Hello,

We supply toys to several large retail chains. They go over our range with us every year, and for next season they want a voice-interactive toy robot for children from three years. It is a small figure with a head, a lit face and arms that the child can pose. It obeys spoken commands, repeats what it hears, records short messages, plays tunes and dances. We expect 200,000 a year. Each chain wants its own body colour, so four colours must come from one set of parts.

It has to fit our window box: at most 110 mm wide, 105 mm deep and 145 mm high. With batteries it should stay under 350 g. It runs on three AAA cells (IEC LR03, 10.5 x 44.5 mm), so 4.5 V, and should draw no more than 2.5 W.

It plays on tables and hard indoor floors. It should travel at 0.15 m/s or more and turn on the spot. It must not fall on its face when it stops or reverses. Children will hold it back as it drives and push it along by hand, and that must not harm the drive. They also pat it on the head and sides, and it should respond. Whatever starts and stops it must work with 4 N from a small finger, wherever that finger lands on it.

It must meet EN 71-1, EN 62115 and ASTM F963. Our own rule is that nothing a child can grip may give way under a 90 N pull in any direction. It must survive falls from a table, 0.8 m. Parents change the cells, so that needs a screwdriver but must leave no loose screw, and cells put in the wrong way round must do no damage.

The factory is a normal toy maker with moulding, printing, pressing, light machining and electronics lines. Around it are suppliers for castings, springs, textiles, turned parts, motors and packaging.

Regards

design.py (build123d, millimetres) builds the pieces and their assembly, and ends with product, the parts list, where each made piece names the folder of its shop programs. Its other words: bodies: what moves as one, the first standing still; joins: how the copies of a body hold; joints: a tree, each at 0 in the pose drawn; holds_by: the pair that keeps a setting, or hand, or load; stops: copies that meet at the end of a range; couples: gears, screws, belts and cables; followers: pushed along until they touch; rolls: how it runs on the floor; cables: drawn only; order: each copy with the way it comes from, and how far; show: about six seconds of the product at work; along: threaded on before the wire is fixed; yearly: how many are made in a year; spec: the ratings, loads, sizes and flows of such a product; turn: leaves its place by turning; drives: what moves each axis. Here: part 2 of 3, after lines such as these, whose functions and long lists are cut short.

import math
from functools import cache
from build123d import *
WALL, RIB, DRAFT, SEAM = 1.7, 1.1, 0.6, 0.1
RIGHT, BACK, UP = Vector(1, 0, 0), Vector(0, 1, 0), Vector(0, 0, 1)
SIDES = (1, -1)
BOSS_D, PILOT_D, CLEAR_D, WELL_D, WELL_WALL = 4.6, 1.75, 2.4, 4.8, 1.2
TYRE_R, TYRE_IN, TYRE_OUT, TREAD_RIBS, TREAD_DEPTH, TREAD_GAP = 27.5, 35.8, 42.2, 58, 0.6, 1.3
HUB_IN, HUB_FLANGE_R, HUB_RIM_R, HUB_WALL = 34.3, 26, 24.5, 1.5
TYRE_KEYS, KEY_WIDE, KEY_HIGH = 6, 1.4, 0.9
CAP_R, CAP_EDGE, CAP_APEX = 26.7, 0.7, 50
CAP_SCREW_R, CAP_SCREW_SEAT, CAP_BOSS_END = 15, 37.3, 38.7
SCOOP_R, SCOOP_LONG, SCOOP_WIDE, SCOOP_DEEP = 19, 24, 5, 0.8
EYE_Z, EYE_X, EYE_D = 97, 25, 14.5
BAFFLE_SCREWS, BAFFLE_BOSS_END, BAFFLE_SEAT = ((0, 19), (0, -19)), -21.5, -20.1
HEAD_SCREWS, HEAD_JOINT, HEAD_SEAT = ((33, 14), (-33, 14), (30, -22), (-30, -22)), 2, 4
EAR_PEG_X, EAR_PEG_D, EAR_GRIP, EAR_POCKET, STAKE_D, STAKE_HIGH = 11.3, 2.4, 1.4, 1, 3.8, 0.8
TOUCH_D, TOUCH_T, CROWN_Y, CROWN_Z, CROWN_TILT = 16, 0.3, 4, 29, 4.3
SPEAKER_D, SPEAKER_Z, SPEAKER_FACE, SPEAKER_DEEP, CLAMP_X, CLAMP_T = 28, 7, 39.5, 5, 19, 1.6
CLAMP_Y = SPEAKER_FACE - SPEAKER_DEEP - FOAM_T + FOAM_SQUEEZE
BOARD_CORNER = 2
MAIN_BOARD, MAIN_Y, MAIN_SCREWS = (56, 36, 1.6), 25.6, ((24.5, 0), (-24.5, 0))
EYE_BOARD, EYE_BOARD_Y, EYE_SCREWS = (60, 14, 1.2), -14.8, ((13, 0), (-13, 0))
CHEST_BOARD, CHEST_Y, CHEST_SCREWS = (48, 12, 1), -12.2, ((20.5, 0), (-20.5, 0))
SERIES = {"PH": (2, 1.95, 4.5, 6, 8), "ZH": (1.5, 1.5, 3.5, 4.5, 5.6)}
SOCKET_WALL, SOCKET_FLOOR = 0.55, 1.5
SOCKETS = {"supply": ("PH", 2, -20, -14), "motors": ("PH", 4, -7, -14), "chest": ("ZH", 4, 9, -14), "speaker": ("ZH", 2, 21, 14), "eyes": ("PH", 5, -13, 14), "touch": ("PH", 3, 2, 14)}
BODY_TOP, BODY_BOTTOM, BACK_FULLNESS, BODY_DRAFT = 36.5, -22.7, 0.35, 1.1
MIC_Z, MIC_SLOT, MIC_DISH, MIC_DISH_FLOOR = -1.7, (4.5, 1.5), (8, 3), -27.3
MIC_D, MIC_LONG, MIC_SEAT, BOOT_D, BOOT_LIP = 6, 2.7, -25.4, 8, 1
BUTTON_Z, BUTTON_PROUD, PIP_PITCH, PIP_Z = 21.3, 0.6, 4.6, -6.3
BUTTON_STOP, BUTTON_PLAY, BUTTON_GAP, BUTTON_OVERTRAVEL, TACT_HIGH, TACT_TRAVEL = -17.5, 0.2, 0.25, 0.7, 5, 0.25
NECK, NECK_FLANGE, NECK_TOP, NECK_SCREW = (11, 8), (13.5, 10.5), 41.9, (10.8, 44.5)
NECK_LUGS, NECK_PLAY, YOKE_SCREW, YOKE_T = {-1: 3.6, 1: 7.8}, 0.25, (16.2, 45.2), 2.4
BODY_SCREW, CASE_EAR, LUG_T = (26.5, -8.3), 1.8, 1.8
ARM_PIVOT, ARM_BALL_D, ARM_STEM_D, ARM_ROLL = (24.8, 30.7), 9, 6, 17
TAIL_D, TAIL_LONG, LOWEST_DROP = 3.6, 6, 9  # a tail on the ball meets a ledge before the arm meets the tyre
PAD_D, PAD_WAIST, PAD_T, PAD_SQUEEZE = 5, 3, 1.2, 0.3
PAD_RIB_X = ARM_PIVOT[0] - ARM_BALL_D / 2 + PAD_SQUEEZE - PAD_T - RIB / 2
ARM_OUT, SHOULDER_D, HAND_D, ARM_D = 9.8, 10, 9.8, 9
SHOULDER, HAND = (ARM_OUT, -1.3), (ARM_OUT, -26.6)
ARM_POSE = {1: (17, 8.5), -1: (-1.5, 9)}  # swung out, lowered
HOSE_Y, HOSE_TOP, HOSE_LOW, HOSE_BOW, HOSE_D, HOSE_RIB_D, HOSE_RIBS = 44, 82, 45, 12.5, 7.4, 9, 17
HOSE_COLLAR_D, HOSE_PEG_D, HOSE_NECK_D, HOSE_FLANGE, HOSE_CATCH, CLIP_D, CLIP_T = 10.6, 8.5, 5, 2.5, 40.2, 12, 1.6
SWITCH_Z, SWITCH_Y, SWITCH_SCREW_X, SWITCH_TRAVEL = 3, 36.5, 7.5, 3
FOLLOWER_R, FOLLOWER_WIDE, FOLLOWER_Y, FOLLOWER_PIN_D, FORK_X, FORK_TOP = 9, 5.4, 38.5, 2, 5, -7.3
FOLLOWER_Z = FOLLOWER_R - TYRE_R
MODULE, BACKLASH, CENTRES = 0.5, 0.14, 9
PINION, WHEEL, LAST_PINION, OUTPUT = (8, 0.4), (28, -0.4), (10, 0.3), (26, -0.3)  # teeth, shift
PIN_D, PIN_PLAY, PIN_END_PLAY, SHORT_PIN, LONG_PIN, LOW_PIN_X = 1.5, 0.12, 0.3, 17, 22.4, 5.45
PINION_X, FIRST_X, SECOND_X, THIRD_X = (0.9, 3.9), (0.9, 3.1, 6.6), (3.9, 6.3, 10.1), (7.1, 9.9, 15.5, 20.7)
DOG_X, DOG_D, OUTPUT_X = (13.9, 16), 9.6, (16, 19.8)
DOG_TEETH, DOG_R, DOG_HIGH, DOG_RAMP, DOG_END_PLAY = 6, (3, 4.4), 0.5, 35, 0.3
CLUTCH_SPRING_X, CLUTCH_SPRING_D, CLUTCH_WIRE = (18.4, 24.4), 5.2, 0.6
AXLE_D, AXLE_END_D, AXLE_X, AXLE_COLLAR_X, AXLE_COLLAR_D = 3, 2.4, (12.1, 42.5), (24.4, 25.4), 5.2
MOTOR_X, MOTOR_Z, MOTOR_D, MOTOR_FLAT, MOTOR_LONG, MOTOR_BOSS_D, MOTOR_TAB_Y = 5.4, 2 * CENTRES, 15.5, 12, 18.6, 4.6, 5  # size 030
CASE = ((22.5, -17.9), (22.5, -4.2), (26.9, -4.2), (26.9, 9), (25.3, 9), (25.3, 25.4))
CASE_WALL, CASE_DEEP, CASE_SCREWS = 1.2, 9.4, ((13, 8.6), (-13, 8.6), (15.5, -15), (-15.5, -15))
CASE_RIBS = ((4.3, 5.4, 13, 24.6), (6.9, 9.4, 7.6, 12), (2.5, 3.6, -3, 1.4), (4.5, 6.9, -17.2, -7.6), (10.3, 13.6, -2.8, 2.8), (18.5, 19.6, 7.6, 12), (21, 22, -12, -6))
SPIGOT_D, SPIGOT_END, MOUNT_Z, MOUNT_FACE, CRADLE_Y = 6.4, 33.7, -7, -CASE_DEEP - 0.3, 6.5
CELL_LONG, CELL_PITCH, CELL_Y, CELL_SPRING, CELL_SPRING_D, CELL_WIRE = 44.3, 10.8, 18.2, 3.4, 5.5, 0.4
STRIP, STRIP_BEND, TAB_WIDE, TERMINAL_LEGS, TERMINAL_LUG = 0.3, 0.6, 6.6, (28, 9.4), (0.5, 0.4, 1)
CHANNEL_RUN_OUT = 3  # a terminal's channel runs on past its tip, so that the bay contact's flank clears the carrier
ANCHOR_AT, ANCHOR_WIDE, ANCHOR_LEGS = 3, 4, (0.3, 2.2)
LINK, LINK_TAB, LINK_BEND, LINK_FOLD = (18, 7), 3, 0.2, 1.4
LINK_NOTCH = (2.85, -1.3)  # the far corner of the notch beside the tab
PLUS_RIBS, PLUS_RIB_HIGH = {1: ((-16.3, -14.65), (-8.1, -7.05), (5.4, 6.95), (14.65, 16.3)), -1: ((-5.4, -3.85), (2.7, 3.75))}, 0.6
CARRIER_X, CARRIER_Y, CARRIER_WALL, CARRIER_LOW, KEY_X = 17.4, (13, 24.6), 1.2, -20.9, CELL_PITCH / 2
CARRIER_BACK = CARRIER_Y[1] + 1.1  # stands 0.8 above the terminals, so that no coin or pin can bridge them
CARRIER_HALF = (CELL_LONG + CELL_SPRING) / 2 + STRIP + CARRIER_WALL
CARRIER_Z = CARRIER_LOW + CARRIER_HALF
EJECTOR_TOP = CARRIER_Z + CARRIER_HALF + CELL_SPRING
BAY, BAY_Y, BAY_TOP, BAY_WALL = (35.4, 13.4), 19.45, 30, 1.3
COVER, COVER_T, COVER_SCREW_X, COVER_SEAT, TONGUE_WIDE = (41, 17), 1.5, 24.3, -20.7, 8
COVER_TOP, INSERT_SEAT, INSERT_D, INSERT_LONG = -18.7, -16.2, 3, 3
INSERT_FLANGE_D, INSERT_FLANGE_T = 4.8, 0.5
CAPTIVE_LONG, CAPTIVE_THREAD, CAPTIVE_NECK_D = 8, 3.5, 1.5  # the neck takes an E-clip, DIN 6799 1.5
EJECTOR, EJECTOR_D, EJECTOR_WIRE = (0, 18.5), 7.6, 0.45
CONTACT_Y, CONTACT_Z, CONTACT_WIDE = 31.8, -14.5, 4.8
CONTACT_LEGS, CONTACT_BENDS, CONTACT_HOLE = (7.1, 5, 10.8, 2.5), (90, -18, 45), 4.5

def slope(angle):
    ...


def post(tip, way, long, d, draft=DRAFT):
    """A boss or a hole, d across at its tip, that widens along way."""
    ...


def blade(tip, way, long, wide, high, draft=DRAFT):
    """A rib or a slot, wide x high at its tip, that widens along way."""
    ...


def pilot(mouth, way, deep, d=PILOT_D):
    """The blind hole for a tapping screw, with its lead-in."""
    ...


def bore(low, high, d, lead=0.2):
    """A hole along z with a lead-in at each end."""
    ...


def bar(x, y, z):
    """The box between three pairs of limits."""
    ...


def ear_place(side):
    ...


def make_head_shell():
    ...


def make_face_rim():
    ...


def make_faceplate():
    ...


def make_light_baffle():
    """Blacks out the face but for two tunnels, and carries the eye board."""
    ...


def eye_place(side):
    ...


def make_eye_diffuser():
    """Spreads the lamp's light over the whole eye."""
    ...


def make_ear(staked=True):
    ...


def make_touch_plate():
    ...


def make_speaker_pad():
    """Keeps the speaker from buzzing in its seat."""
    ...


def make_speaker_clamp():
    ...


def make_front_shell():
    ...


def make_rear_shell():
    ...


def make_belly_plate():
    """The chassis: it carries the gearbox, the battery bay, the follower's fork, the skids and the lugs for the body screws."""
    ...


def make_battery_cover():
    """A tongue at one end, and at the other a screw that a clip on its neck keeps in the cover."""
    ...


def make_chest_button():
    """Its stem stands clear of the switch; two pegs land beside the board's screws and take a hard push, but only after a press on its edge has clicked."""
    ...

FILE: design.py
def make_mic_boot():
    """Seals the capsule to the slot and keeps gear noise from it."""
    with BuildPart() as boot:
        with BuildSketch(Plane.XZ):
            Polygon((2.2, 0), (BOOT_D / 2 - 0.4, 0), (BOOT_D / 2, 0.4), (BOOT_D / 2, 4.2), (MIC_D / 2 + 0.15, 4.2), (MIC_D / 2 - 0.16, 3.9), (MIC_D / 2 - 0.16, BOOT_LIP), (2.2, BOOT_LIP), align=None)
        revolve()
    return boot.part


def arm_core():
    """The arm is cored out from behind, through the end of its stem."""
    return post(HAND, BACK, 45, 3) + Solid.make_sphere(1.45).moved(Pos(*HAND))


def arm_shank():
    """The stem and its round end, which the arm is moulded over."""
    shoulder = Vector(*SHOULDER)
    return post((0, 0, 0), shoulder, shoulder.length, ARM_STEM_D, 0) + Solid.make_sphere(ARM_STEM_D / 2 - 0.05).moved(Pos(*SHOULDER))


def make_arm_stem():
    with BuildPart() as stem:
        Sphere(ARM_BALL_D / 2)
        add([arm_shank(), post((0, 0, 0), BACK, TAIL_LONG, TAIL_D, 0)])
        with Locations((0, TAIL_LONG)):
            Sphere(TAIL_D / 2, rotation=(90, 0, 0))
        add([arm_core(), *[post((-0.6, 0, 0), way, ARM_BALL_D / 2, 2.6, 1) for way in (UP, -UP)]], mode=Mode.SUBTRACT)  # the ball is cored too
    return stem.part


def make_arm():
    """Soft, so that it bends toward a pull and spares its stem."""
    shoulder, hand = Vector(*SHOULDER), Vector(*HAND)
    with BuildPart() as arm:
        with Locations(shoulder):
            Sphere(SHOULDER_D / 2)
        with Locations(hand):
            Sphere(HAND_D / 2)
        add(post(shoulder, hand - shoulder, (hand - shoulder).length, ARM_D, 0))
        add([arm_shank(), arm_core()], mode=Mode.SUBTRACT)
    return arm.part


def make_shoulder_pad():
    """Its groove is pressed onto a forked rib of the front shell, and its face brakes the arm's ball."""
    with BuildPart() as pad:
        with BuildSketch(Plane.XZ):
            with Locations((PAD_D / 4, (PAD_T - 1) / 2)):
                Rectangle(PAD_D / 2, PAD_T + RIB + 1)
            with Locations((PAD_WAIST + 0.15, 0)):
                Rectangle(PAD_WAIST, RIB - 0.2, mode=Mode.SUBTRACT)
        revolve()
    return pad.part


def arm_place(side):
    swing, drop = ARM_POSE[side]
    return Pos(side * ARM_PIVOT[0], 0, TYRE_R + ARM_PIVOT[1]) * Rot(0, 0, side * swing) * Rot(drop, 0, 0) * Rot(0, 90 - side * (90 + ARM_ROLL), 0)


def make_hose():
    """A ribbed mock hose from the head to the back, with a necked peg at each end for a clip inside the shell; it lies in its own xy plane."""
    half = (HOSE_TOP - HOSE_LOW) / 2
    grip, peg = HOSE_Y - HOSE_CATCH, HOSE_PEG_D / 2
    neck, tip = grip + CLIP_T, grip + CLIP_T + HOSE_FLANGE
    with BuildPart() as hose:
        with BuildLine() as path:
            EllipticalCenterArc((0, 0), half, HOSE_BOW, start_angle=0, arc_size=180)
        with BuildSketch(Plane((half, 0, 0), z_dir=BACK)):
            Circle(HOSE_D / 2)
        sweep(path=path.line)
        for k in range(HOSE_RIBS):
            spot = (k + 1) / (HOSE_RIBS + 1)
            with BuildSketch(Plane(path.line @ spot, z_dir=path.line % spot)):
                Circle(HOSE_RIB_D / 2)
            extrude(amount=0.6, both=True, taper=10)
        for x in (half, -half):
            with BuildSketch(Plane.XY):
                with Locations((x, 0)):
                    Polygon((0, 1), (0, -tip), (peg - 0.6, -tip), (peg, 0.6 - tip), (peg, -neck), (HOSE_NECK_D / 2, -neck), (HOSE_NECK_D / 2, -grip), (peg, -grip), (peg, 0),
                            (HOSE_COLLAR_D / 2, 0), (HOSE_COLLAR_D / 2, 1), align=None)
            revolve(axis=Axis((x, 0, 0), BACK))
    return hose.part


def make_hose_clip():
    """Snaps sideways onto the neck of a peg, so that its flange cannot be pulled through the shell."""
    gap = HOSE_NECK_D / 2 - 0.3
    with BuildPart() as clip:
        with BuildSketch():
            Circle(CLIP_D / 2)
            Circle(HOSE_NECK_D / 2, mode=Mode.SUBTRACT)
            Polygon((0, gap), (-3.5, gap), (-6, gap + 0.7), (-6, -gap - 0.7), (-3.5, -gap), (0, -gap), align=None, mode=Mode.SUBTRACT)
        extrude(amount=CLIP_T)
    return clip.part


def make_follower():
    """A crowned roller, hard enough to skid when the robot spins."""
    half, bore_r = FOLLOWER_WIDE / 2, FOLLOWER_PIN_D / 2 + 0.1
    with BuildPart() as roller:
        with BuildSketch(Plane.XZ):
            with BuildLine():
                ThreePointArc((FOLLOWER_R - 0.6, half - 0.3), (FOLLOWER_R, 0), (FOLLOWER_R - 0.6, 0.3 - half))
                for side in SIDES:
                    Polyline((FOLLOWER_R - 0.6, side * (half - 0.3)), (7.2, side * (half - 0.3)), (7, side * 0.8), (2.7, side * 0.8), (2.5, side * half), (bore_r + 0.25, side * half), (bore_r, side * (half - 0.3)), (bore_r, 0))
            make_face()
        revolve()
    return roller.part


def pin_profile(d, long):
    return [(0, 0), (0.4 * d, 0), (d / 2, 0.1 * d), (d / 2, long - 0.1 * d), (0.4 * d, long), (0, long)]


def make_follower_pin():
    """Knurled at the end that goes into the fork last."""
    return turned(*pin_profile(FOLLOWER_PIN_D, 2 * FORK_X))


# ---------------------------------------------------------------- Wheels

def make_wheel_hub():
    with BuildPart() as hub:
        with BuildSketch(Plane.XZ):
            Polygon((1.8, HUB_IN - 0.4), (3.2, HUB_IN - 0.4), (3.3, HUB_IN), (HUB_FLANGE_R - 0.5, HUB_IN), (HUB_FLANGE_R, HUB_IN + 0.5), (HUB_FLANGE_R, TYRE_IN), (HUB_RIM_R + 0.1, TYRE_IN),
                    (HUB_RIM_R, TYRE_OUT - 0.4), (HUB_RIM_R - 0.4, TYRE_OUT), (HUB_RIM_R - HUB_WALL, TYRE_OUT), (HUB_RIM_R - HUB_WALL - 0.11, TYRE_IN), (3.3, TYRE_IN), (3.15, AXLE_X[1] + 1.5),
                    (0, AXLE_X[1] + 1.5), (0, AXLE_X[1]), (AXLE_D / 2 - 0.02, AXLE_X[1]), (AXLE_D / 2 - 0.02, HUB_IN), align=None)
        revolve()
        with PolarLocations(HUB_RIM_R, TYRE_KEYS):  # drive the tyre
            add(blade((0, 0, TYRE_OUT - 0.6), -UP, TYRE_OUT - 0.6 - TYRE_IN, 2 * KEY_HIGH - 0.2, KEY_WIDE - 0.1))
        with BuildSketch(Plane.XY.offset(TYRE_IN)):  # spokes
            with PolarLocations(13, 6, start_angle=30):
                Rectangle(21, RIB)
        extrude(amount=3)
        with BuildSketch(Plane.XY.offset(TYRE_IN)):
            with PolarLocations(CAP_SCREW_R, 3, start_angle=60):
                Circle(WELL_D / 2 + WELL_WALL)
        extrude(amount=CAP_BOSS_END - TYRE_IN)
        with Locations(Plane((0, 0, HUB_IN), z_dir=-UP, x_dir=RIGHT)), PolarLocations(CAP_SCREW_R, 3, start_angle=60):
            CounterBoreHole(CLEAR_D / 2, WELL_D / 2, CAP_SCREW_SEAT - HUB_IN)
    return hub.part


def make_tyre():
    with BuildPart() as tyre:
        with BuildSketch(Plane.XY.offset(TYRE_IN)):
            Circle(TYRE_R)
            Circle(HUB_RIM_R - 0.2, mode=Mode.SUBTRACT)
            with PolarLocations(HUB_RIM_R, TYRE_KEYS):
                Rectangle(2 * KEY_HIGH, KEY_WIDE, mode=Mode.SUBTRACT)
        extrude(amount=TYRE_OUT - TYRE_IN)
        chamfer(tyre.edges().filter_by(GeomType.CIRCLE).group_by(SortBy.RADIUS)[-1], 0.4)
        with BuildSketch(Plane.XY.offset(TYRE_IN)):
            with PolarLocations(TYRE_R, TREAD_RIBS, start_angle=180 / TREAD_RIBS):
                Trapezoid(TREAD_GAP + 0.8, 2 * TREAD_DEPTH, 70, rotation=90)
        extrude(amount=TYRE_OUT - TYRE_IN, mode=Mode.SUBTRACT)
    return tyre.part


def make_wheel_cap():
    rise = CAP_APEX - TYRE_OUT - CAP_EDGE
    dome_r = (CAP_R**2 + rise**2) / (2 * rise)
    height = lambda r, wall=0: CAP_APEX - dome_r + math.sqrt((dome_r - wall) ** 2 - r**2)
    spigot = HUB_RIM_R - HUB_WALL - SEAM
    with BuildPart() as cap:
        with BuildSketch(Plane.XZ):
            with BuildLine():
                TangentArc((0, CAP_APEX), (CAP_R, TYRE_OUT + CAP_EDGE), tangent=(1, 0))
                Polyline((CAP_R, TYRE_OUT + CAP_EDGE), (CAP_R, TYRE_OUT), (spigot, TYRE_OUT), (spigot - 0.05, TYRE_OUT - 1.4), (spigot - 0.3, TYRE_OUT - 1.8), (spigot - RIB, TYRE_OUT - 1.8), (spigot - RIB - 0.1, height(spigot - RIB - 0.1, 1.8)))
                TangentArc((0, CAP_APEX - 1.8), (spigot - RIB - 0.1, height(spigot - RIB - 0.1, 1.8)), tangent=(1, 0))
                Line((0, CAP_APEX - 1.8), (0, CAP_APEX))
            make_face()
        revolve()
        for spot in PolarLocations(CAP_SCREW_R, 3, start_angle=60).locations:
            tip = spot.position + UP * CAP_BOSS_END
            add(post(tip, UP, height(CAP_SCREW_R + 2.4) - 0.3 - CAP_BOSS_END, BOSS_D))
            add(pilot(tip, UP, 6.5), mode=Mode.SUBTRACT)
        normal = Vector(SCOOP_R, 0, height(SCOOP_R) - CAP_APEX + dome_r)
        sag = SCOOP_LONG**2 / (8 * dome_r)
        scoop = Plane((SCOOP_R, 0, height(SCOOP_R)), x_dir=BACK, z_dir=normal)
        bow = SCOOP_LONG**2 / (8 * (sag - SCOOP_DEEP))
        groove = Solid.make_torus(bow + SCOOP_WIDE, SCOOP_WIDE).moved(Pos(0, 0, -SCOOP_DEEP - bow) * Rot(90, 0, 0))
        add((groove & bar((-20, 20), (-10, 10), (-8, 12))).moved(scoop.location), mode=Mode.SUBTRACT)
    return cap.part


# ---------------------------------------------------------------- Gearbox

def tooth_outline(teeth, shift, gap_first=False):
    """An involute gear of 20 degrees with a tooth, or a gap, on its x axis."""
    angle, pitch_r = math.radians(20), MODULE * teeth / 2
    base, root, tip = pitch_r * math.cos(angle), pitch_r + MODULE * (shift - 1.25), pitch_r + MODULE * (shift + (0.9 if shift > 0 else 0.95))
    involute = lambda a: math.tan(a) - a
    thick = MODULE * (math.pi / 2 + 2 * shift * math.tan(angle)) - BACKLASH * (0.3 if shift > 0 else 0.7)
    half = lambda r: thick / (2 * pitch_r) + involute(angle) - involute(math.acos(min(base / r, 1)))
    spot = lambda r, a: Vector(r * math.cos(a), r * math.sin(a))
    radii = [root, *[base + (tip - base) * f for f in (0.02, 0.2, 0.45, 0.72, 1)]]
    edges, step = [], 2 * math.pi / teeth
    for k in range(teeth):
        middle = (k + gap_first / 2) * step
        rising, falling = ([spot(r, middle + side * half(r)) for r in radii] for side in (-1, 1))
        edges += [Edge.make_spline(rising), Edge.make_line(rising[-1], falling[-1]), Edge.make_spline(falling),
                  Edge.make_three_point_arc(falling[0], spot(root, middle + step / 2), spot(root, middle + step - half(root)))]
    return Face(Wire(edges))


def toothed(gear, low, high):
    return Solid.extrude(tooth_outline(*gear, gap_first=gear[1] < 0).moved(Pos(0, 0, low)), UP * (high - low))


def make_motor_pinion():
    with BuildPart() as pinion:
        add(toothed(PINION, *PINION_X))
        add(bore(*PINION_X, PIN_D - 0.03), mode=Mode.SUBTRACT)
    return pinion.part


def compound_gear(inner, step, outer):
    with BuildPart() as gear:
        add([toothed(WHEEL, inner, step), toothed(PINION, step, outer)])
        add(bore(inner, outer, PIN_D + PIN_PLAY), mode=Mode.SUBTRACT)
    return gear.part


def make_first_gear():
    return compound_gear(*FIRST_X)


def make_second_gear():
    return compound_gear(*SECOND_X)


def make_third_gear():
    inner, step, neck, outer = THIRD_X
    with BuildPart() as gear:
        add([toothed(WHEEL, inner, step), post((0, 0, neck), -UP, neck - step, 6.3), toothed(LAST_PINION, neck, outer)])
        add(bore(inner, outer, PIN_D + PIN_PLAY), mode=Mode.SUBTRACT)
    return gear.part


def dog_teeth(grow=0, ends=0):
    """The clutch's teeth. Their ramps run along the radius, so that they bear over their whole length as they ride out of their notches when a wheel is forced."""
    high, middle = DOG_HIGH + grow, sum(DOG_R) / 2
    top, foot = 0.3, 0.3 + high / slope(DOG_RAMP)
    section = lambda r: Wire.make_polygon([(r, y * r / middle, DOG_X[1] + z) for y, z in ((-foot, 0), (foot, 0), (top, high), (-top, high))])
    inner, outer = (post((0, 0, DOG_X[0]), UP, 4, 2 * r, 0) for r in (DOG_R[0] - ends, DOG_R[1] + ends))
    tooth = (Solid.make_loft([section(2), section(5)], ruled=True) & outer) - inner
    return [tooth.rotate(Axis.Z, k * 360 / DOG_TEETH) for k in range(DOG_TEETH)]


def make_clutch_dog():
    with BuildPart() as dog:
        with BuildSketch(Plane.XY.offset(DOG_X[0])):
            Circle(DOG_D / 2)
        extrude(amount=DOG_X[1] - DOG_X[0])
        add(bore(*DOG_X, AXLE_END_D - 0.07, 0.1), mode=Mode.SUBTRACT)
        add(dog_teeth())
    return dog.part


def make_output_gear():
    with BuildPart() as gear:
        add(toothed(OUTPUT, *OUTPUT_X))
        add(dog_teeth(0.04, DOG_END_PLAY), mode=Mode.SUBTRACT)
        add([bore(OUTPUT_X[0], CLUTCH_SPRING_X[0], AXLE_D + PIN_PLAY), post((0, 0, CLUTCH_SPRING_X[0]), UP, 2, CLUTCH_SPRING_D + 0.4, 5)], mode=Mode.SUBTRACT)
    return gear.part


def coil(outer, wire, long):
    with BuildPart() as spring:
        with BuildSketch():
            Circle(outer / 2)
            Circle(outer / 2 - wire, mode=Mode.SUBTRACT)
        extrude(amount=long)
    return spring.part


def make_clutch_spring():
    return coil(CLUTCH_SPRING_D, CLUTCH_WIRE, CLUTCH_SPRING_X[1] - CLUTCH_SPRING_X[0])


def axle_profile():
    r, end, collar = AXLE_D / 2, AXLE_END_D / 2, AXLE_COLLAR_D / 2
    (inner, outer), (low, high) = AXLE_X, AXLE_COLLAR_X
    return [(0, inner), (end - 0.2, inner), (end, inner + 0.2), (end, DOG_X[1]), (r, DOG_X[1]), (r, low), (collar - 0.2, low), (collar, low + 0.2), (collar, high - 0.2), (collar - 0.2, high),
            (r, high), (r, outer - 0.3), (r - 0.3, outer), (0, outer)]


def make_half_axle():
    """Knurled where the clutch dog is pressed up to its shoulder, and where the wheel hub is pressed on."""
    with BuildPart() as axle:
        with BuildSketch(Plane.XZ):
            Polygon(*axle_profile(), align=None)
        revolve()
    return axle.part


def make_gear_pin():
    return turned(*pin_profile(PIN_D, SHORT_PIN))


def make_centre_pin():
    return turned(*pin_profile(PIN_D, LONG_PIN))


def pin_seat(x, z, long):
    """The seat of a pin whose middle is at x, z, with play at the ends and a lead-in along the parting."""
    start, r = Vector(x - (long + PIN_END_PLAY) / 2, 0, z), PIN_D / 2
    lead = Wire.make_polygon([start + Vector(0, y, z) for y, z in ((0, r + 0.2), (0.35, r - 0.15), (0.35, 0.15 - r), (0, -r - 0.2), (-0.35, 0.15 - r), (-0.35, r - 0.15))])
    return post(start, RIGHT, long + PIN_END_PLAY, PIN_D, 0) + Solid.extrude(Face(lead), RIGHT * (long + PIN_END_PLAY))


def shaft_seats():
    """Bearings and seats along the parting of the gear case."""
    seats = [pin_seat(0, CENTRES, SHORT_PIN), pin_seat(0, 0, LONG_PIN)]
    for side in SIDES:
        way = RIGHT * side
        seats += [pin_seat(side * (LOW_PIN_X + SHORT_PIN / 2), -CENTRES, SHORT_PIN), post(way * (AXLE_X[0] - 0.25), way, 3, AXLE_END_D + 0.15, 0),
                  post(way * AXLE_COLLAR_X[0], way, 10, AXLE_D + 0.15, 0), post(way * 4 + UP * MOTOR_Z, way, 22, MOTOR_BOSS_D, 0)]
    return seats


def case_outline(y, inset=0):
    corners = [*CASE, *[(-x, z) for x, z in CASE[::-1]]]
    rim = Wire.make_polygon([(x, y, z) for x, z in corners])
    return rim.offset_2d(-inset, kind=Kind.INTERSECTION) if inset else rim


def terminal_windows(way):
    return [blade((side * 25, way * (MOTOR_TAB_Y + 1.3), MOTOR_Z), -BACK * way, MOTOR_TAB_Y + 1.3, 3, 2.6) for side in SIDES]


def case_half(way, boss_d):
    lean = CASE_DEEP * slope(DRAFT + 0.2)
    deep = CASE_DEEP - CASE_WALL
    ribs = [(-0.55, 0.55, -17.2, 24.6), *[(side * a, side * b, low, high) for side in SIDES for a, b, low, high in CASE_RIBS]]
    with BuildPart() as case:
        add(Solid.make_loft([case_outline(0), case_outline(way * CASE_DEEP, lean)], ruled=True))
        add(Solid.make_loft([case_outline(0, CASE_WALL), case_outline(way * deep, CASE_WALL + lean)], ruled=True), mode=Mode.SUBTRACT)
        add([blade(((a + b) / 2, 0, (low + high) / 2), BACK * way, deep + 0.5, abs(b - a), high - low) for a, b, low, high in ribs])
        add([post((x, 0, z), BACK * way, deep + 0.5, boss_d) for x, z in CASE_SCREWS])
        for side in SIDES:
            add(post((side * 26, 0, 0), RIGHT * side, SPIGOT_END - 26, SPIGOT_D, 0) & bar((-40, 40), (0, way * 5), (-5, 5)))
            with BuildSketch(Plane.XZ):
                with Locations((side * BODY_SCREW[0], BODY_SCREW[1])):
                    Circle(3)
                    with Locations((-side * 2.2, 0)):
                        Rectangle(4.4, 6)
                    Circle(CLEAR_D / 2, mode=Mode.SUBTRACT)
            extrude(amount=-way * CASE_EAR)
        add([*shaft_seats(), *terminal_windows(way)], mode=Mode.SUBTRACT)
    return case.part


def mount_pilot():
    return pilot((0, MOUNT_FACE, MOUNT_Z), BACK, 7)


def make_front_gear_case():
    with BuildPart() as case:
        add(case_half(-1, BOSS_D))
        add([post((0, -1, MOUNT_Z), -BACK, CASE_DEEP - 1.5, BOSS_D - 0.2), post((0, MOUNT_FACE, MOUNT_Z), BACK, 0.5, 6, 0)])  # for the screw that holds it on the belly plate
        add(mount_pilot(), mode=Mode.SUBTRACT)
        add([post((x, -CASE_DEEP, z), BACK, CASE_DEEP, CLEAR_D) for x, z in CASE_SCREWS], mode=Mode.SUBTRACT)
    return case.part


def make_rear_gear_case():
    with BuildPart() as case:
        add(case_half(1, BOSS_D - 0.3))
        add([pilot((x, 0, z), BACK, 8) for x, z in CASE_SCREWS], mode=Mode.SUBTRACT)
    return case.part


def shaft_place(side, z=0, x=0):
    return Location((side * x, 0, TYRE_R + z), (0, side * 90, 0))


def motor_place(side):
    return Location((side * MOTOR_X, 0, TYRE_R + MOTOR_Z), (0, -side * 90, 0))


# ---------------------------------------------------------------- Cell carrier and contacts

def carrier_windows():
    """Each terminal and link lies in a channel of its own in the carrier's back; slots take their legs through the floor, and are eased outside for the bends."""
    z, back = CARRIER_HALF - CARRIER_WALL, CARRIER_Y[1]
    tip = z - STRIP - STRIP_BEND - TERMINAL_LEGS[0]
    anchor, out = (tip + ANCHOR_AT - ANCHOR_WIDE / 2, tip + ANCHOR_AT + ANCHOR_WIDE / 2), CELL_PITCH + TAB_WIDE / 2 + ANCHOR_LEGS[0] + STRIP_BEND + STRIP
    about = lambda x, wide: (x - wide / 2, x + wide / 2)
    cut = lambda side, xs, zs, deep: bar([side * x for x in xs], (back - deep, CARRIER_BACK), [side * z for z in zs])
    terminal, link = about(CELL_PITCH, TAB_WIDE), -CELL_PITCH / 2
    cuts = [(about(CELL_PITCH, TAB_WIDE + 0.2), (tip - CHANNEL_RUN_OUT, CARRIER_HALF), 0), (terminal, (z, z - STRIP - 0.05), CARRIER_WALL), (terminal, (z, z - 1.2), STRIP_BEND),
            ((terminal[1], out), anchor, 0), ((out - STRIP - 0.05, out), anchor, CARRIER_WALL), ((out - 1.2, out), anchor, STRIP_BEND),
            (about(link, LINK_TAB), (z, z - STRIP - 0.05), CARRIER_WALL), (about(link, LINK_TAB + 0.2), (z, z - 2.4), STRIP - 0.02)]
    spring_window = cut(-1, about(CELL_PITCH, CELL_SPRING_D + 0.3), (z, z - STRIP - CELL_SPRING - 0.2), CARRIER_WALL)
    contact_track = cut(1, about(-CELL_PITCH, CONTACT_WIDE + 1), (0, CARRIER_HALF), 0)
    return [*[cut(side, *sizes) for side in SIDES for sizes in cuts], spring_window, contact_track]


def key_groove():
    return bar((KEY_X - 0.95, KEY_X + 0.95), (CARRIER_Y[1] - 1.4, CARRIER_BACK), (-15, CARRIER_HALF + 1))


def make_cell_carrier():
    """A tray for three IEC LR03 cells, with grooves for the fingers at its lower end."""
    deep = CARRIER_BACK - CARRIER_Y[0]
    floor, room = CARRIER_Y[1] - CARRIER_WALL, CARRIER_HALF - CARRIER_WALL
    with BuildPart() as carrier:
        add(blade((0, CARRIER_BACK, 0), -BACK, deep, 2 * CARRIER_X - 0.3, 2 * CARRIER_HALF - 0.3))
        add(blade((0, floor, 0), -BACK, deep, 2 * CELL_PITCH + 10.6, 2 * room), mode=Mode.SUBTRACT)
        add([bar((KEY_X - 1.85, KEY_X + 1.85), (floor - 1.3, floor), (-16.5, room + 0.2)), bar((-KEY_X - 0.6, -KEY_X + 0.6), (floor - 1.3, floor), (-16.5, 16.5))])
        add([bar(xs, (CELL_Y - 1.1, floor), (end * (room - STRIP - PLUS_RIB_HIGH), end * (room + 0.2))) for end, ribs in PLUS_RIBS.items() for xs in ribs])
        add([key_groove(), *carrier_windows()], mode=Mode.SUBTRACT)
        add([post((side * (CARRIER_X + 0.3), CARRIER_Y[0], z - CARRIER_HALF), BACK, deep, 1.1) for side in SIDES for z in (2, 4)], mode=Mode.SUBTRACT)
    return carrier.part


def bent_strip(wide, legs, bends):
    """A strip that starts along x with its underside on z = 0; a positive bend folds up."""
    at, heading, under, over = Vector(), 0, [], []
    for leg, bend in zip(legs, (*bends, 0)):
        along, up = RIGHT.rotate(Axis.Y, -heading), UP.rotate(Axis.Y, -heading)
        under.append(Edge.make_line(at, at + along * leg))
        over.append(Edge.make_line(at + up * STRIP, at + along * leg + up * STRIP))
        at += along * leg
        if bend:
            hinge = Axis(at + up * (STRIP_BEND + STRIP if bend > 0 else -STRIP_BEND), -BACK)
            swing = lambda p, part: hinge.position + (p - hinge.position).rotate(Axis.Y, -bend * part)
            for edges, p in ((under, at), (over, at + up * STRIP)):
                edges.append(Edge.make_three_point_arc(p, swing(p, 0.5), swing(p, 1)))
            at, heading = swing(at, 1), heading + bend
    ends = [Edge.make_line(under[k] @ t, over[k] @ t) for k, t in ((0, 0), (-1, 1))]
    return Solid.extrude(Face(Wire(under + over + ends)).moved(Pos(0, -wide / 2, 0)), BACK * wide)


def make_cell_terminal(staked=True):
    """A leg at one end and an anchor at the other slide through the carrier's floor; then a lug is skived up from each of their edges, against the floor."""
    rise = STRIP_BEND + STRIP
    leg = Plane((TERMINAL_LEGS[0] + STRIP_BEND, 0, rise), x_dir=UP, z_dir=RIGHT)
    anchor = Plane((ANCHOR_AT, -TAB_WIDE / 2 - ANCHOR_LEGS[0] - STRIP_BEND, rise), x_dir=UP, z_dir=-BACK)
    long, high, skive = TERMINAL_LUG
    start = CARRIER_WALL - STRIP_BEND + 0.03
    end = start + long
    with BuildPart() as terminal:
        add(bent_strip(TAB_WIDE, TERMINAL_LEGS, (90,)))
        add(bent_strip(ANCHOR_WIDE, ANCHOR_LEGS, (90,)).moved(Location((ANCHOR_AT, -TAB_WIDE / 2, 0), (0, 0, -90))))
        for plane, edge in ((leg, TAB_WIDE / 2), (anchor, ANCHOR_WIDE / 2)) if staked else ():
            lug = [(start, edge - high), (end, edge - high), (end, edge + high), (start, edge + high)]
            notch = [(end, edge), (end, edge - 2 * long * high / skive), (end + skive, edge)]
            for corners, mode in ((lug, Mode.ADD), (notch, Mode.SUBTRACT)):
                with BuildSketch(plane):
                    Polygon(*corners, align=None)
                    mirror(about=Plane.XZ)
                extrude(amount=STRIP, mode=mode)
    return terminal.part


def link_corners(folded):
    """The plate stands on the carrier's floor; its tab goes through, and is folded over behind. A notch at each side of the tab clears the carrier's rib."""
    floor = CARRIER_Y[1] - CARRIER_WALL - CELL_Y
    tip = floor + CARRIER_WALL - STRIP - LINK_BEND + 0.07 + (0 if folded else math.pi / 2 * (LINK_BEND + STRIP / 2) + LINK_FOLD)
    half = [(LINK[0] / 2, -LINK[1] / 2), (LINK[0] / 2, floor), (LINK_NOTCH[0], floor), LINK_NOTCH, (LINK_TAB / 2, LINK_NOTCH[1]), (LINK_TAB / 2, tip)]
    return [*half, *[(-x, y) for x, y in half[::-1]]]


def make_cell_link(folded=True):
    root = link_corners(True)[5][1]
    with BuildPart() as link:
        with BuildSketch() as plate:
            Polygon(*link_corners(folded), align=None)
            fillet(plate.vertices().filter_by(lambda corner: abs(corner.X) > LINK_TAB), 0.3)
        extrude(amount=STRIP)
        if folded:
            revolve(link.faces().sort_by(Axis.Y)[-1], Axis((0, root, -LINK_BEND), -RIGHT), 90)
            extrude(link.faces().sort_by(Axis.Z)[0], amount=LINK_FOLD)
    return link.part


def make_cell_spring():
    return coil(CELL_SPRING_D, CELL_WIRE, CELL_SPRING)


def make_ejector_spring():
    return coil(EJECTOR_D, EJECTOR_WIRE, CELL_SPRING)


def make_bay_contact():
    """A leaf that presses on a terminal of the carrier; the lead is soldered to its tail."""
    with BuildPart() as contact:
        add(bent_strip(CONTACT_WIDE, CONTACT_LEGS, CONTACT_BENDS))
        add(post((CONTACT_HOLE, 0, 0), UP, STRIP, 2.2, 0), mode=Mode.SUBTRACT)
    return contact.part


# ---------------------------------------------------------------- Boards

def bare_board(size, screws):
    with BuildPart() as board:
        with BuildSketch():
            RectangleRounded(size[0], size[1], BOARD_CORNER)
            with Locations(*screws):
                Circle(CLEAR_D / 2, mode=Mode.SUBTRACT)
        extrude(amount=size[2])
    return board.part


def make_main_board():
    return bare_board(MAIN_BOARD, MAIN_SCREWS)


def make_eye_board():
    return bare_board(EYE_BOARD, EYE_SCREWS)


def make_chest_board():
    return bare_board(CHEST_BOARD, CHEST_SCREWS)

# ---------------------------------------------------------------- Bought parts

def turned(*corners):
    with BuildPart() as part:
        with BuildSketch(Plane.XZ):
            Polygon(*corners, align=None)
        revolve()
    return part.part


def pan_screw(d, long, head_d, high, point):
    tip = (0.2, -long) if point else (d / 2 - 0.25, -long)
    with BuildPart() as screw:
        add(turned((0, -long), tip, (d / 2, -long + (point or 0.25)), (d / 2, 0), (head_d / 2, 0), (head_d / 2, 0.58 * high), (head_d / 3, high), (0, high)))
        with BuildSketch(Plane.XY.offset(high)):
            Rectangle(d, 0.5)
            Rectangle(0.5, d)
        extrude(amount=-0.5 * high, mode=Mode.SUBTRACT)
    return screw.part


def make_tapping_screw(d, long):
    return pan_screw(d, long, 1.9 * d, 0.83 * d, 0.8 * d)


def make_cover_screw():
    with BuildPart() as screw:
        add(pan_screw(2, CAPTIVE_LONG, 4, 1.6, 0))
        with BuildSketch():
            Circle(1.5)
            Circle(CAPTIVE_NECK_D / 2, mode=Mode.SUBTRACT)
        extrude(amount=CAPTIVE_THREAD - CAPTIVE_LONG, mode=Mode.SUBTRACT)
    return screw.part


def make_cover_clip():
    with BuildPart() as clip:
        with BuildSketch():
            Circle(2)
            Circle(CAPTIVE_NECK_D / 2, mode=Mode.SUBTRACT)
            with Locations((-1.5, 0)):
                Rectangle(3, 1.3, mode=Mode.SUBTRACT)
        extrude(amount=0.4)
    return clip.part


def make_cover_insert():
    """Set from inside the belly plate, so that the cover's screw draws its flange down on the boss."""
    end = -INSERT_LONG - INSERT_FLANGE_T
    return turned((1, 0), (INSERT_D / 2, 0), (INSERT_D / 2, -INSERT_LONG), (INSERT_FLANGE_D / 2, -INSERT_LONG), (INSERT_FLANGE_D / 2, end), (1, end))


def make_cell():
    return turned((0, 0), (4.75, 0), (5.15, 0.5), (5.15, 42.6), (4.75, 43.1), (1.85, 43.1), (1.85, CELL_LONG), (0, CELL_LONG))


def make_motor():
    with BuildPart() as motor:
        with BuildSketch():
            Circle(MOTOR_D / 2)
            Rectangle(MOTOR_FLAT, MOTOR_D, mode=Mode.INTERSECT)
        extrude(amount=-MOTOR_LONG)
        add(post((0, 0, 1.2), -UP, MOTOR_LONG + 2.4, MOTOR_BOSS_D, 0))
        add([bar((-0.8, 0.8), (side * MOTOR_TAB_Y - 0.15, side * MOTOR_TAB_Y + 0.15), (-MOTOR_LONG - 3.6, -MOTOR_LONG)) for side in SIDES])
        add(post((0, 0, 1.2), -UP, MOTOR_LONG + 2, PIN_D + 0.04, 0), mode=Mode.SUBTRACT)
    return motor.part


def make_motor_shaft():
    with BuildPart() as shaft:
        add(post((0, 0, MOTOR_X - PINION_X[0]), -UP, MOTOR_X - PINION_X[0] + MOTOR_LONG + 0.7, PIN_D, 0))
    return shaft.part


def make_motor_capacitor():
    with BuildPart() as capacitor:
        Cylinder(2.2, 2)
        Box(0.5, 2 * MOTOR_TAB_Y - 0.3, 0.5)
    return capacitor.part


def make_speaker():
    r = SPEAKER_D / 2
    return turned((0, 1), (r - 1.5, 0.6), (r - 1.5, 0), (r, 0), (r, 2.2), (r - 2, 2.6), (7, 3), (7, SPEAKER_DEEP), (0, SPEAKER_DEEP))


def make_microphone():
    return turned((0, 0), (MIC_D / 2, 0), (MIC_D / 2, MIC_LONG), (0, MIC_LONG))


def make_eye_lamp():
    with BuildPart() as lamp:
        add([post((0, 0, 0), UP, 1, 5.8, 0), post((0, 0, 0), UP, 6.1, 5, 0)])
        with Locations((0, 0, 6.1)):
            Sphere(2.5)
    return lamp.part


def make_tact_switch():
    with BuildPart() as switch:
        add(bar((-3, 3), (-3, 3), (0, 3.5)))
        add(post((0, 0, 3.5), -UP, 1, 3.5, 0), mode=Mode.SUBTRACT)
    return switch.part


def make_tact_plunger():
    return turned((0, 2.5 + TACT_TRAVEL), (1.7, 2.5 + TACT_TRAVEL), (1.7, TACT_HIGH), (0, TACT_HIGH))


def make_slide_switch():
    with BuildPart() as switch:
        add([bar((-9.75, 9.75), (-2.9, 2.9), (-0.5, 0)), bar((-5.3, 5.3), (-2.9, 2.9), (-5, 0)), *[bar((x - 0.4, x + 0.4), (-0.2, 0.2), (-8, -5)) for x in (-3, 0, 3)]])
        add([bar((-4.5, 4.5), (-2.05, 2.05), (-3.05, -0.5)), bar((-3.1, 3.1), (-1.55, 1.55), (-1, 0))], mode=Mode.SUBTRACT)
        add([post((side * SWITCH_SCREW_X, 0, 0), -UP, 0.5, 2.2, 0) for side in SIDES], mode=Mode.SUBTRACT)
    return switch.part


def make_switch_knob():
    with BuildPart() as knob:
        add([bar((-3, 3), (-2, 2), (-3, -0.55)), bar((-1.5, 1.5), (-1.5, 1.5), (-1, 8))])
    return knob.part


def socket_sizes(name):
    """Half a header's length and depth, its height, and its height with the plug in."""
    series, ways = SOCKETS[name][:2]
    pitch, end, deep, high, top = SERIES[series]
    return (ways - 1) * pitch / 2 + end, deep / 2, high, top


def plug_body(name, grow=0):
    x, y, _, top = socket_sizes(name)
    wall = SOCKET_WALL - grow
    return bar((wall - x, x - wall), (wall - y, y - wall), (SOCKET_FLOOR, top)) + bar((-0.7 - grow, 0.7 + grow), (1, y), (SOCKET_FLOOR + 1, top))


def make_socket(name):
    x, y, high, _ = socket_sizes(name)
    with BuildPart() as socket:
        add(bar((-x, x), (-y, y), (0, high)))
        add(plug_body(name, -0.01), mode=Mode.SUBTRACT)
    return socket.part


def make_plug(name):
    with BuildPart() as plug:
        add(plug_body(name))
    return plug.part


# ---------------------------------------------------------------- Places

BODY, HEAD = Location((0, 0, TYRE_R)), Location((0, 0, EYE_Z))
CARRIER = BODY * Pos(0, 0, CARRIER_Z)
FORWARD, REARWARD = (90, 0, 0), (-90, 0, 0)  # turns that point a piece's z at the face, or away from it
ON_MAIN = HEAD * Location((0, MAIN_Y, 0), FORWARD)
ON_EYES = HEAD * Location((0, EYE_BOARD_Y, 0), FORWARD)
ON_CHEST = BODY * Location((0, CHEST_Y, BUTTON_Z), FORWARD)
ON_SWITCH = BODY * Location((0, SWITCH_Y, SWITCH_Z), REARWARD)
CROWN = HEAD * Location((0, CROWN_Y, CROWN_Z), (-CROWN_TILT, 0, 0))
CELL_END = CARRIER_HALF - CARRIER_WALL - STRIP
CELLS = ((CELL_PITCH, 1), (0, -1), (-CELL_PITCH, 1))  # x, and the way that the plus pole points
CAP_TURN = {1: 70, -1: -35}


def carrier_end(end):
    """The carrier's top (1), or its bottom (-1) turned to lie as the top does."""
    return CARRIER * Rot(0, 90 - 90 * end, 0)


def wheel_place(side):
    return shaft_place(side) * Rot(0, 0, CAP_TURN[side] + 90 + 90 * side)


def socket_place(name):
    return ON_MAIN * Pos(*SOCKETS[name][2:], MAIN_BOARD[2])


def plug_kind(name):
    series, ways = SOCKETS[name][:2]
    word = {2: "two", 3: "three", 4: "four", 5: "five"}[ways]
    return f"Small {word}-way" if series == "ZH" else f"{word.capitalize()}-way"


if __name__ == "__main__":
    arm, arm_stem, ear, touch_plate, diffuser = make_arm(), make_arm_stem(), make_ear(), make_touch_plate(), make_eye_diffuser()
    hub, tyre, cap, axle = make_wheel_hub(), make_tyre(), make_wheel_cap(), make_half_axle()
    pinion, first_gear, second_gear, third_gear = make_motor_pinion(), make_first_gear(), make_second_gear(), make_third_gear()
    output_gear, dog, clutch_spring = make_output_gear(), make_clutch_dog(), make_clutch_spring()
    motor, motor_shaft, capacitor, lamp = make_motor(), make_motor_shaft(), make_motor_capacitor(), make_eye_lamp()
    terminal, link, cell_spring, contact, cell = make_cell_terminal(), make_cell_link(), make_cell_spring(), make_bay_contact(), make_cell()
    screw, head_screw, long_screw, small_screw = make_tapping_screw(2.2, 6.5), make_tapping_screw(2.2, 9.5), make_tapping_screw(2.2, 16), make_tapping_screw(2, 4.5)
    gear_pin, pad, hose_clip = make_gear_pin(), make_shoulder_pad(), make_hose_clip()
    assembly = Compound(children=[
        BODY * make_belly_plate(),  # Belly plate-1
        BODY * make_front_shell(),  # Front shell-1
        BODY * make_rear_shell(),  # Rear shell-1
        *[BODY * Location((side * BODY_SCREW[0], 2 * CASE_EAR, BODY_SCREW[1]), REARWARD) * long_screw for side in SIDES],  # Body screw
        *[BODY * Location((side * NECK_SCREW[0], -NECK_LUGS[-1], NECK_SCREW[1]), FORWARD) * head_screw for side in SIDES],  # Neck screw
        *[BODY * Location((side * YOKE_SCREW[0], 0, YOKE_SCREW[1]), FORWARD) * head_screw for side in SIDES],  # Yoke screw
        *[arm_place(side) * arm_stem for side in SIDES],  # Arm stem
        *[arm_place(side) * arm for side in SIDES],  # Arm
        *[shaft_place(side, ARM_PIVOT[1], PAD_RIB_X) * pad for side in SIDES],  # Shoulder pad
        Location((0, HOSE_Y, (HOSE_TOP + HOSE_LOW) / 2), (0, 90, 0)) * make_hose(),  # Hose-1
        *[Location((0, HOSE_CATCH, z), FORWARD) * hose_clip for z in (HOSE_TOP, HOSE_LOW)],  # Hose clip
        BODY * Pos(0, 0, BUTTON_Z) * make_chest_button(),  # Chest button-1
        ON_CHEST * make_chest_board(),  # Chest board-1
        ON_CHEST * Pos(0, 0, CHEST_BOARD[2]) * make_tact_switch(),  # Tact switch-1
        ON_CHEST * Pos(0, 0, CHEST_BOARD[2]) * make_tact_plunger(),  # Tact plunger-1
        *[ON_CHEST * Location((x, y, 0), (180, 0, 0)) * screw for x, y in CHEST_SCREWS],  # Chest screw
        BODY * Location((0, MIC_SEAT, MIC_Z), REARWARD) * make_mic_boot(),  # Mic boot-1
        BODY * Location((0, MIC_SEAT + BOOT_LIP, MIC_Z), REARWARD) * make_microphone(),  # Microphone-1
        ON_SWITCH * make_slide_switch(),  # Slide switch-1
        ON_SWITCH * Pos(SWITCH_TRAVEL / 2, 0, 0) * make_switch_knob(),  # Switch knob-1
        *[ON_SWITCH * Location((side * SWITCH_SCREW_X, 0, -0.5), (180, 0, 0)) * small_screw for side in SIDES],  # Switch screw
        BODY * Location((0, FOLLOWER_Y, FOLLOWER_Z), (0, 90, 0)) * make_follower(),  # Follower-1
        BODY * Location((-FORK_X, FOLLOWER_Y, FOLLOWER_Z), (0, 90, 0)) * make_follower_pin(),  # Follower pin-1
        *[BODY * Location((side * CELL_PITCH, CONTACT_Y + CONTACT_HOLE, CONTACT_Z), (0, 0, -90)) * contact for side in SIDES],  # Bay contact
        *[BODY * Pos(side * CELL_PITCH, CONTACT_Y, CONTACT_Z + STRIP) * small_screw for side in SIDES],  # Contact screw
        CARRIER * make_cell_carrier(),  # Cell carrier-1
        *[carrier_end(end) * Plane((CELL_PITCH, CARRIER_Y[1] + STRIP, CELL_END - STRIP_BEND - TERMINAL_LEGS[0]), x_dir=UP, z_dir=-BACK).location * terminal for end in SIDES],  # Cell terminal
        *[carrier_end(end) * Pos(-CELL_PITCH / 2, CELL_Y, CELL_END) * link for end in SIDES],  # Cell link
        *[CARRIER * Location((x, CELL_Y, -way * CELL_END), (90 - 90 * way, 0, 0)) * cell_spring for x, way in CELLS],  # Cell spring
        BODY * Pos(*EJECTOR, EJECTOR_TOP - CELL_SPRING) * make_ejector_spring(),  # Ejector spring-1
        *[CARRIER * Location((x, CELL_Y, way * (CELL_SPRING - CELL_END)), (90 - 90 * way, 0, 0)) * cell for x, way in CELLS],  # Cell
        BODY * make_battery_cover(),  # Battery cover-1
        BODY * Location((COVER_SCREW_X, BAY_Y, INSERT_SEAT), (180, 0, 0)) * make_cover_insert(),  # Cover insert-1
        BODY * Location((COVER_SCREW_X, BAY_Y, COVER_SEAT), (180, 0, 0)) * make_cover_screw(),  # Cover screw-1
        BODY * Pos(COVER_SCREW_X, BAY_Y, COVER_TOP) * make_cover_clip(),  # Cover clip-1
        BODY * make_front_gear_case(),  # Front gear case-1
        BODY * make_rear_gear_case(),  # Rear gear case-1
        *[BODY * Location((x, -CASE_DEEP, z), FORWARD) * long_screw for x, z in CASE_SCREWS],  # Case screw
        BODY * Location((0, MOUNT_FACE - LUG_T, MOUNT_Z), FORWARD) * screw,  # Mount screw-1
        shaft_place(1, CENTRES, -SHORT_PIN / 2) * gear_pin,  # Gear pin-1
        *[shaft_place(side, -CENTRES, LOW_PIN_X) * gear_pin for side in SIDES],  # Gear pin
        shaft_place(1, 0, -LONG_PIN / 2) * make_centre_pin(),  # Centre pin-1
        *[motor_place(side) * motor for side in SIDES],  # Motor
        *[motor_place(side) * motor_shaft for side in SIDES],  # Motor shaft
        *[motor_place(side) * Pos(0, 0, -MOTOR_LONG - 2.6) * capacitor for side in SIDES],  # Motor capacitor
        *[shaft_place(side, MOTOR_Z) * pinion for side in SIDES],  # Motor pinion
        *[shaft_place(side, CENTRES) * first_gear for side in SIDES],  # First gear
        *[shaft_place(side) * second_gear for side in SIDES],  # Second gear
        *[shaft_place(side, -CENTRES) * third_gear for side in SIDES],  # Third gear
        *[shaft_place(side) * output_gear for side in SIDES],  # Output gear
        *[shaft_place(side) * dog for side in SIDES],  # Clutch dog
        *[shaft_place(side, 0, CLUTCH_SPRING_X[0]) * clutch_spring for side in SIDES],  # Clutch spring
        *[shaft_place(side) * axle for side in SIDES],  # Half axle
        *[wheel_place(side) * hub for side in SIDES],  # Wheel hub
        *[wheel_place(side) * tyre for side in SIDES],  # Tyre
        *[wheel_place(side) * cap for side in SIDES],  # Wheel cap
        *[wheel_place(side) * Rot(0, 0, 60 + 120 * k) * Location((CAP_SCREW_R, 0, CAP_SCREW_SEAT), (180, 0, 0)) * screw for side in SIDES for k in range(3)],  # Cap screw
        HEAD * make_head_shell(),  # Head shell-1
        HEAD * make_face_rim(),  # Face rim-1
        *[HEAD * Location((x, HEAD_SEAT, z), REARWARD) * head_screw for x, z in HEAD_SCREWS],  # Head screw
        HEAD * make_faceplate(),  # Faceplate-1
        HEAD * make_light_baffle(),  # Light baffle-1
        *[HEAD * Location((x, BAFFLE_SEAT, z), REARWARD) * screw for x, z in BAFFLE_SCREWS],  # Baffle screw
        *[HEAD * eye_place(side) * diffuser for side in SIDES],  # Eye diffuser
        ON_EYES * make_eye_board(),  # Eye board-1
        *[ON_EYES * Pos(side * EYE_X, 0, EYE_BOARD[2]) * lamp for side in SIDES],  # Eye LED
        *[ON_EYES * Location((x, y, 0), (180, 0, 0)) * screw for x, y in EYE_SCREWS],  # Eye screw
        *[HEAD * ear_place(side) * ear for side in SIDES],  # Ear
        *[HEAD * ear_place(side) * Pos(0, 0, EAR_POCKET - TOUCH_T) * touch_plate for side in SIDES],  # Touch plate
        CROWN * touch_plate,  # Touch plate-3
        HEAD * Location((0, SPEAKER_FACE, SPEAKER_Z), FORWARD) * make_speaker(),  # Speaker-1
        HEAD * Location((0, CLAMP_Y, SPEAKER_Z), REARWARD) * make_speaker_pad(),  # Speaker pad-1
        HEAD * Location((0, CLAMP_Y, SPEAKER_Z), FORWARD) * make_speaker_clamp(),  # Speaker clamp-1
        *[HEAD * Location((side * CLAMP_X, CLAMP_Y - CLAMP_T, SPEAKER_Z), FORWARD) * screw for side in SIDES],  # Speaker screw
        ON_MAIN * make_main_board(),  # Main board-1
        *[ON_MAIN * Pos(x, y, MAIN_BOARD[2]) * screw for x, y in MAIN_SCREWS],  # Board screw
        socket_place("supply") * make_socket("supply"),  # Two-way socket-1
        socket_place("touch") * make_socket("touch"),  # Three-way socket-1
        socket_place("motors") * make_socket("motors"),  # Four-way socket-1
        socket_place("eyes") * make_socket("eyes"),  # Five-way socket-1
        socket_place("speaker") * make_socket("speaker"),  # Small two-way socket-1
        socket_place("chest") * make_socket("chest"),  # Small four-way socket-1
        socket_place("supply") * make_plug("supply"),  # Two-way plug-1
        socket_place("touch") * make_plug("touch"),  # Three-way plug-1
        socket_place("motors") * make_plug("motors"),  # Four-way plug-1
        socket_place("eyes") * make_plug("eyes"),  # Five-way plug-1
        socket_place("speaker") * make_plug("speaker"),  # Small two-way plug-1
        socket_place("chest") * make_plug("chest"),  # Small four-way plug-1
    ])


# ---------------------------------------------------------------- The product

def copies(name, count):
    return [f"{name}-{k + 1}" for k in range(count)]


def made(name, material, finish, **more):
    return {name: {"folder": name.lower().replace(" ", "_"), "material": material, "finish": finish, **more}}


def bought(name, unit, finish, grams, material="PA6"):
    return {name: {"bought": unit, "finish": finish, "material": material, "grams": grams}}


def put(names, way=None, travel=30):
    return {"put": [names] if isinstance(names, str) else names, **({"from": way, "travel": travel} if way else {})}


def lead(d, colour, *points):
    """A wire through points, each with the way that it runs there if that matters."""
    spots = [Vector(p[0] if len(p) == 2 else p) for p in points]
    chord = lambda k: (spots[min(k + 1, len(spots) - 1)] - spots[k]).normalized() if k == 0 else (spots[k] - spots[k - 1]).normalized() + ((spots[k + 1] - spots[k]).normalized() if k + 1 < len(spots) else Vector())
    ways = [Vector(p[1]) if len(p) == 2 else chord(k) for k, p in enumerate(points)]
    return {"d": d, "finish": f"{colour} plastic", "through": [["body", [round(v, 2) for v in spot], [round(v, 3) for v in way.normalized()]] for spot, way in zip(spots, ways)]}


def into_plug(name, pin):
    series, ways, x, z = SOCKETS[name]
    pitch, *_, top = SERIES[series]
    return (x + (pin - (ways + 1) / 2) * pitch, MAIN_Y - MAIN_BOARD[2] - top, EYE_Z + z), BACK


def up_the_neck(x, y):
    return ((x, y, TYRE_R + BODY_TOP), UP), ((x, y, TYRE_R + NECK_SCREW[1] + 2), UP)


def motor_lead(side, way, pin):
    tab = (side * (MOTOR_X + MOTOR_LONG + 3.3), way * MOTOR_TAB_Y, TYRE_R + MOTOR_Z + 0.8)
    over = TYRE_R + CASE[-1][1] + 0.9
    return lead(WIRE, "orange" if way > 0 else "brown", (tab, UP), ((side * 27.4, tab[1], over - 3.2), UP), ((side * 24.2, tab[1], over), (-side, 0, 0)), ((side * 14, way * 4, over), (-side, 0, 0)),
                *up_the_neck(side * 5.5, way * 1.5), into_plug("motors", pin))


def service_loop(k):
    """Slack in the eye leads, so that the face comes far enough off to reach their plug."""
    rise = EYE_Z + 2 + 1.1 * k
    return ((14, -5 - k, rise), RIGHT), ((23 + k, 2, rise + 2), BACK), ((14, 7 + k, rise + 3), -RIGHT), ((-7, 7 + k, rise + 4), -RIGHT)


def supply_loop(side, y):
    """Slack behind the battery bay, so that the back can lie open beside the toy while the supply leads are soldered."""
    return ((side * 22, y, 31), UP), ((side * 22, y, 47), UP), ((side * 17.5, y, 52), -RIGHT * side), ((side * 13, y, 47), -UP), ((side * 13, y, 38), -UP)


def over_the_bay(x, neck_x, pin):
    return ((x, BEHIND_BAY, OVER_BAY - 4.5), UP), ((x, BEHIND_BAY - 4.5, OVER_BAY), FRONT), ((x, 13, OVER_BAY), FRONT), *up_the_neck(neck_x, 4.5), into_plug("supply", pin)


def touch_lead(place, pin, *between):
    return lead(WIRE, "yellow", (place.position, Plane(place).z_dir * -1), *between, into_plug("touch", pin))


WIRE, SUPPLY_WIRE = 0.8, 1.0  # 30 and 26 AWG
YELLOW, BLACK, IVORY = "#e6bc14 plastic", "#161616 plastic", "#f0ede2 plastic"
MOTOR = "brushed DC motor 030, 4.5 V 0.25 A, 8400 rpm, knurled shaft"
SIDE_NAMES = {1: ("left", 1), -1: ("right", 2)}
X, Y, Z = [1, 0, 0], [0, 1, 0], [0, 0, 1]
FRONT, BELOW, ALONG_FLOOR = [0, -1, 0], [0, 0, -1], [0, 1, 0.02]
TRAIN = (("third gear", -CENTRES, "Third gear", "Output gear", "wheel", OUTPUT[0] / LAST_PINION[0]), ("second gear", 0, "Second gear", "Third gear", "third gear", WHEEL[0] / PINION[0]),
         ("first gear", CENTRES, "First gear", "Second gear", "second gear", WHEEL[0] / PINION[0]), ("rotor", MOTOR_Z, "Motor pinion", "First gear", "first gear", WHEEL[0] / PINION[0]))
PLUGS = [(f"{plug_kind(name)} socket-1", f"{plug_kind(name)} plug-1") for name in SOCKETS]
JST_CODES = {"PH": {"socket": "B{}B-PH-K header, 2 A", "plug": "PHR-{} plug, 2 A"}, "ZH": {"socket": "B{}B-ZR-3.4 header, 1 A", "plug": "ZHR-{} plug, 1 A"}}
CONTACT_TAIL = (CONTACT_Y + CONTACT_HOLE - 1, TYRE_R + CONTACT_Z + STRIP)
SWITCH_PINS = (SWITCH_Y - 7, TYRE_R + SWITCH_Z)
OVER_BAY, BEHIND_BAY = TYRE_R + BAY_TOP + BAY_WALL + 1.2, SWITCH_PINS[0]

product = {
    "name": "AT Robot voice-interactive toy",
    "yearly": 200000,
    "pieces": {
        **made("Head shell", "ABS", YELLOW), **made("Face rim", "ABS", YELLOW), **made("Front shell", "ABS", YELLOW), **made("Rear shell", "ABS", YELLOW), **made("Wheel cap", "ABS", YELLOW),
        **made("Faceplate", "ABS", "smoked black clear"),  # clear-grade MABS
        **made("Eye diffuser", "PC", "#ff2410 plastic"),
        **made("Light baffle", "ABS", "#080808 plastic"), **made("Ear", "ABS", BLACK, set=True), **made("Arm stem", "PC", BLACK), **made("Arm", "TPE", "black rubber"), **made("Chest button", "ABS", BLACK),
        **made("Belly plate", "ABS", BLACK), **made("Battery cover", "ABS", BLACK), **made("Cell carrier", "ABS", BLACK), **made("Speaker clamp", "ABS", BLACK), **made("Hose clip", "ABS", BLACK),
        **made("Wheel hub", "ABS", BLACK), **made("Tyre", "TPE", "black rubber"), **made("Hose", "TPE", "black rubber"), **made("Mic boot", "TPE", "black rubber"),
        **made("Shoulder pad", "TPE", "black rubber"), **made("Follower", "acetal (POM)", BLACK), **made("Front gear case", "ABS", "dark grey plastic"), **made("Rear gear case", "ABS", "dark grey plastic"),
        **made("Motor pinion", "PA6", IVORY), **made("First gear", "acetal (POM)", IVORY), **made("Second gear", "PA6", IVORY), **made("Third gear", "acetal (POM)", IVORY),
        **made("Output gear", "PA6", IVORY), **made("Clutch dog", "acetal (POM)", IVORY),
        **made("Follower pin", "cold-heading steel C10C", "zinc steel"), **made("Gear pin", "cold-heading steel C10C", "nickel"), **made("Centre pin", "cold-heading steel C10C", "nickel"),
        **made("Speaker pad", "foam", "black foam"), **made("Ejector spring", "spring steel", "steel"),
        **made("Half axle", "alloy steel 42CrMo4", "blackened steel"), **made("Clutch spring", "spring steel", "steel"), **made("Cell spring", "spring steel", "nickel"),
        **made("Cell terminal", "brass C260", "nickel", set=True), **made("Cell link", "brass C260", "nickel", set=True), **made("Bay contact", "phosphor bronze", "nickel", flexible=True), **made("Touch plate", "copper", "copper"),
        **made("Main board", "FR4", "green"), **made("Eye board", "FR4", "green"), **made("Chest board", "FR4", "green"),
        **bought("Motor", MOTOR, "zinc steel", 11, "steel"), **bought("Motor shaft", MOTOR, "steel", 0.33, "steel"),
        **bought("Motor capacitor", "ceramic disc capacitor 100 nF 50 V", "orange plastic", 0.1, "ceramic"),
        **bought("Speaker", "speaker 28 mm, 8 ohm 0.5 W", "zinc steel", 6, "steel"), **bought("Microphone", "electret microphone 6 x 2.7, 3 V", "aluminium", 0.2, "aluminium"),
        **bought("Eye LED", "RGB LED 5 mm, common anode, 20 mA", "#ffd040 plastic", 0.3, "PC"),
        **bought("Tact switch", "tact switch 6 x 6 x 5, 2.5 N, 12 V 50 mA", "black plastic", 0.2), **bought("Tact plunger", "tact switch 6 x 6 x 5, 2.5 N, 12 V 50 mA", "black plastic", 0.05),
        **bought("Slide switch", "panel slide switch, one pole, holes 15 apart, 6 V 1.5 A", "zinc steel", 0.8, "steel"), **bought("Switch knob", "panel slide switch, one pole, holes 15 apart, 6 V 1.5 A", "black plastic", 0.15),
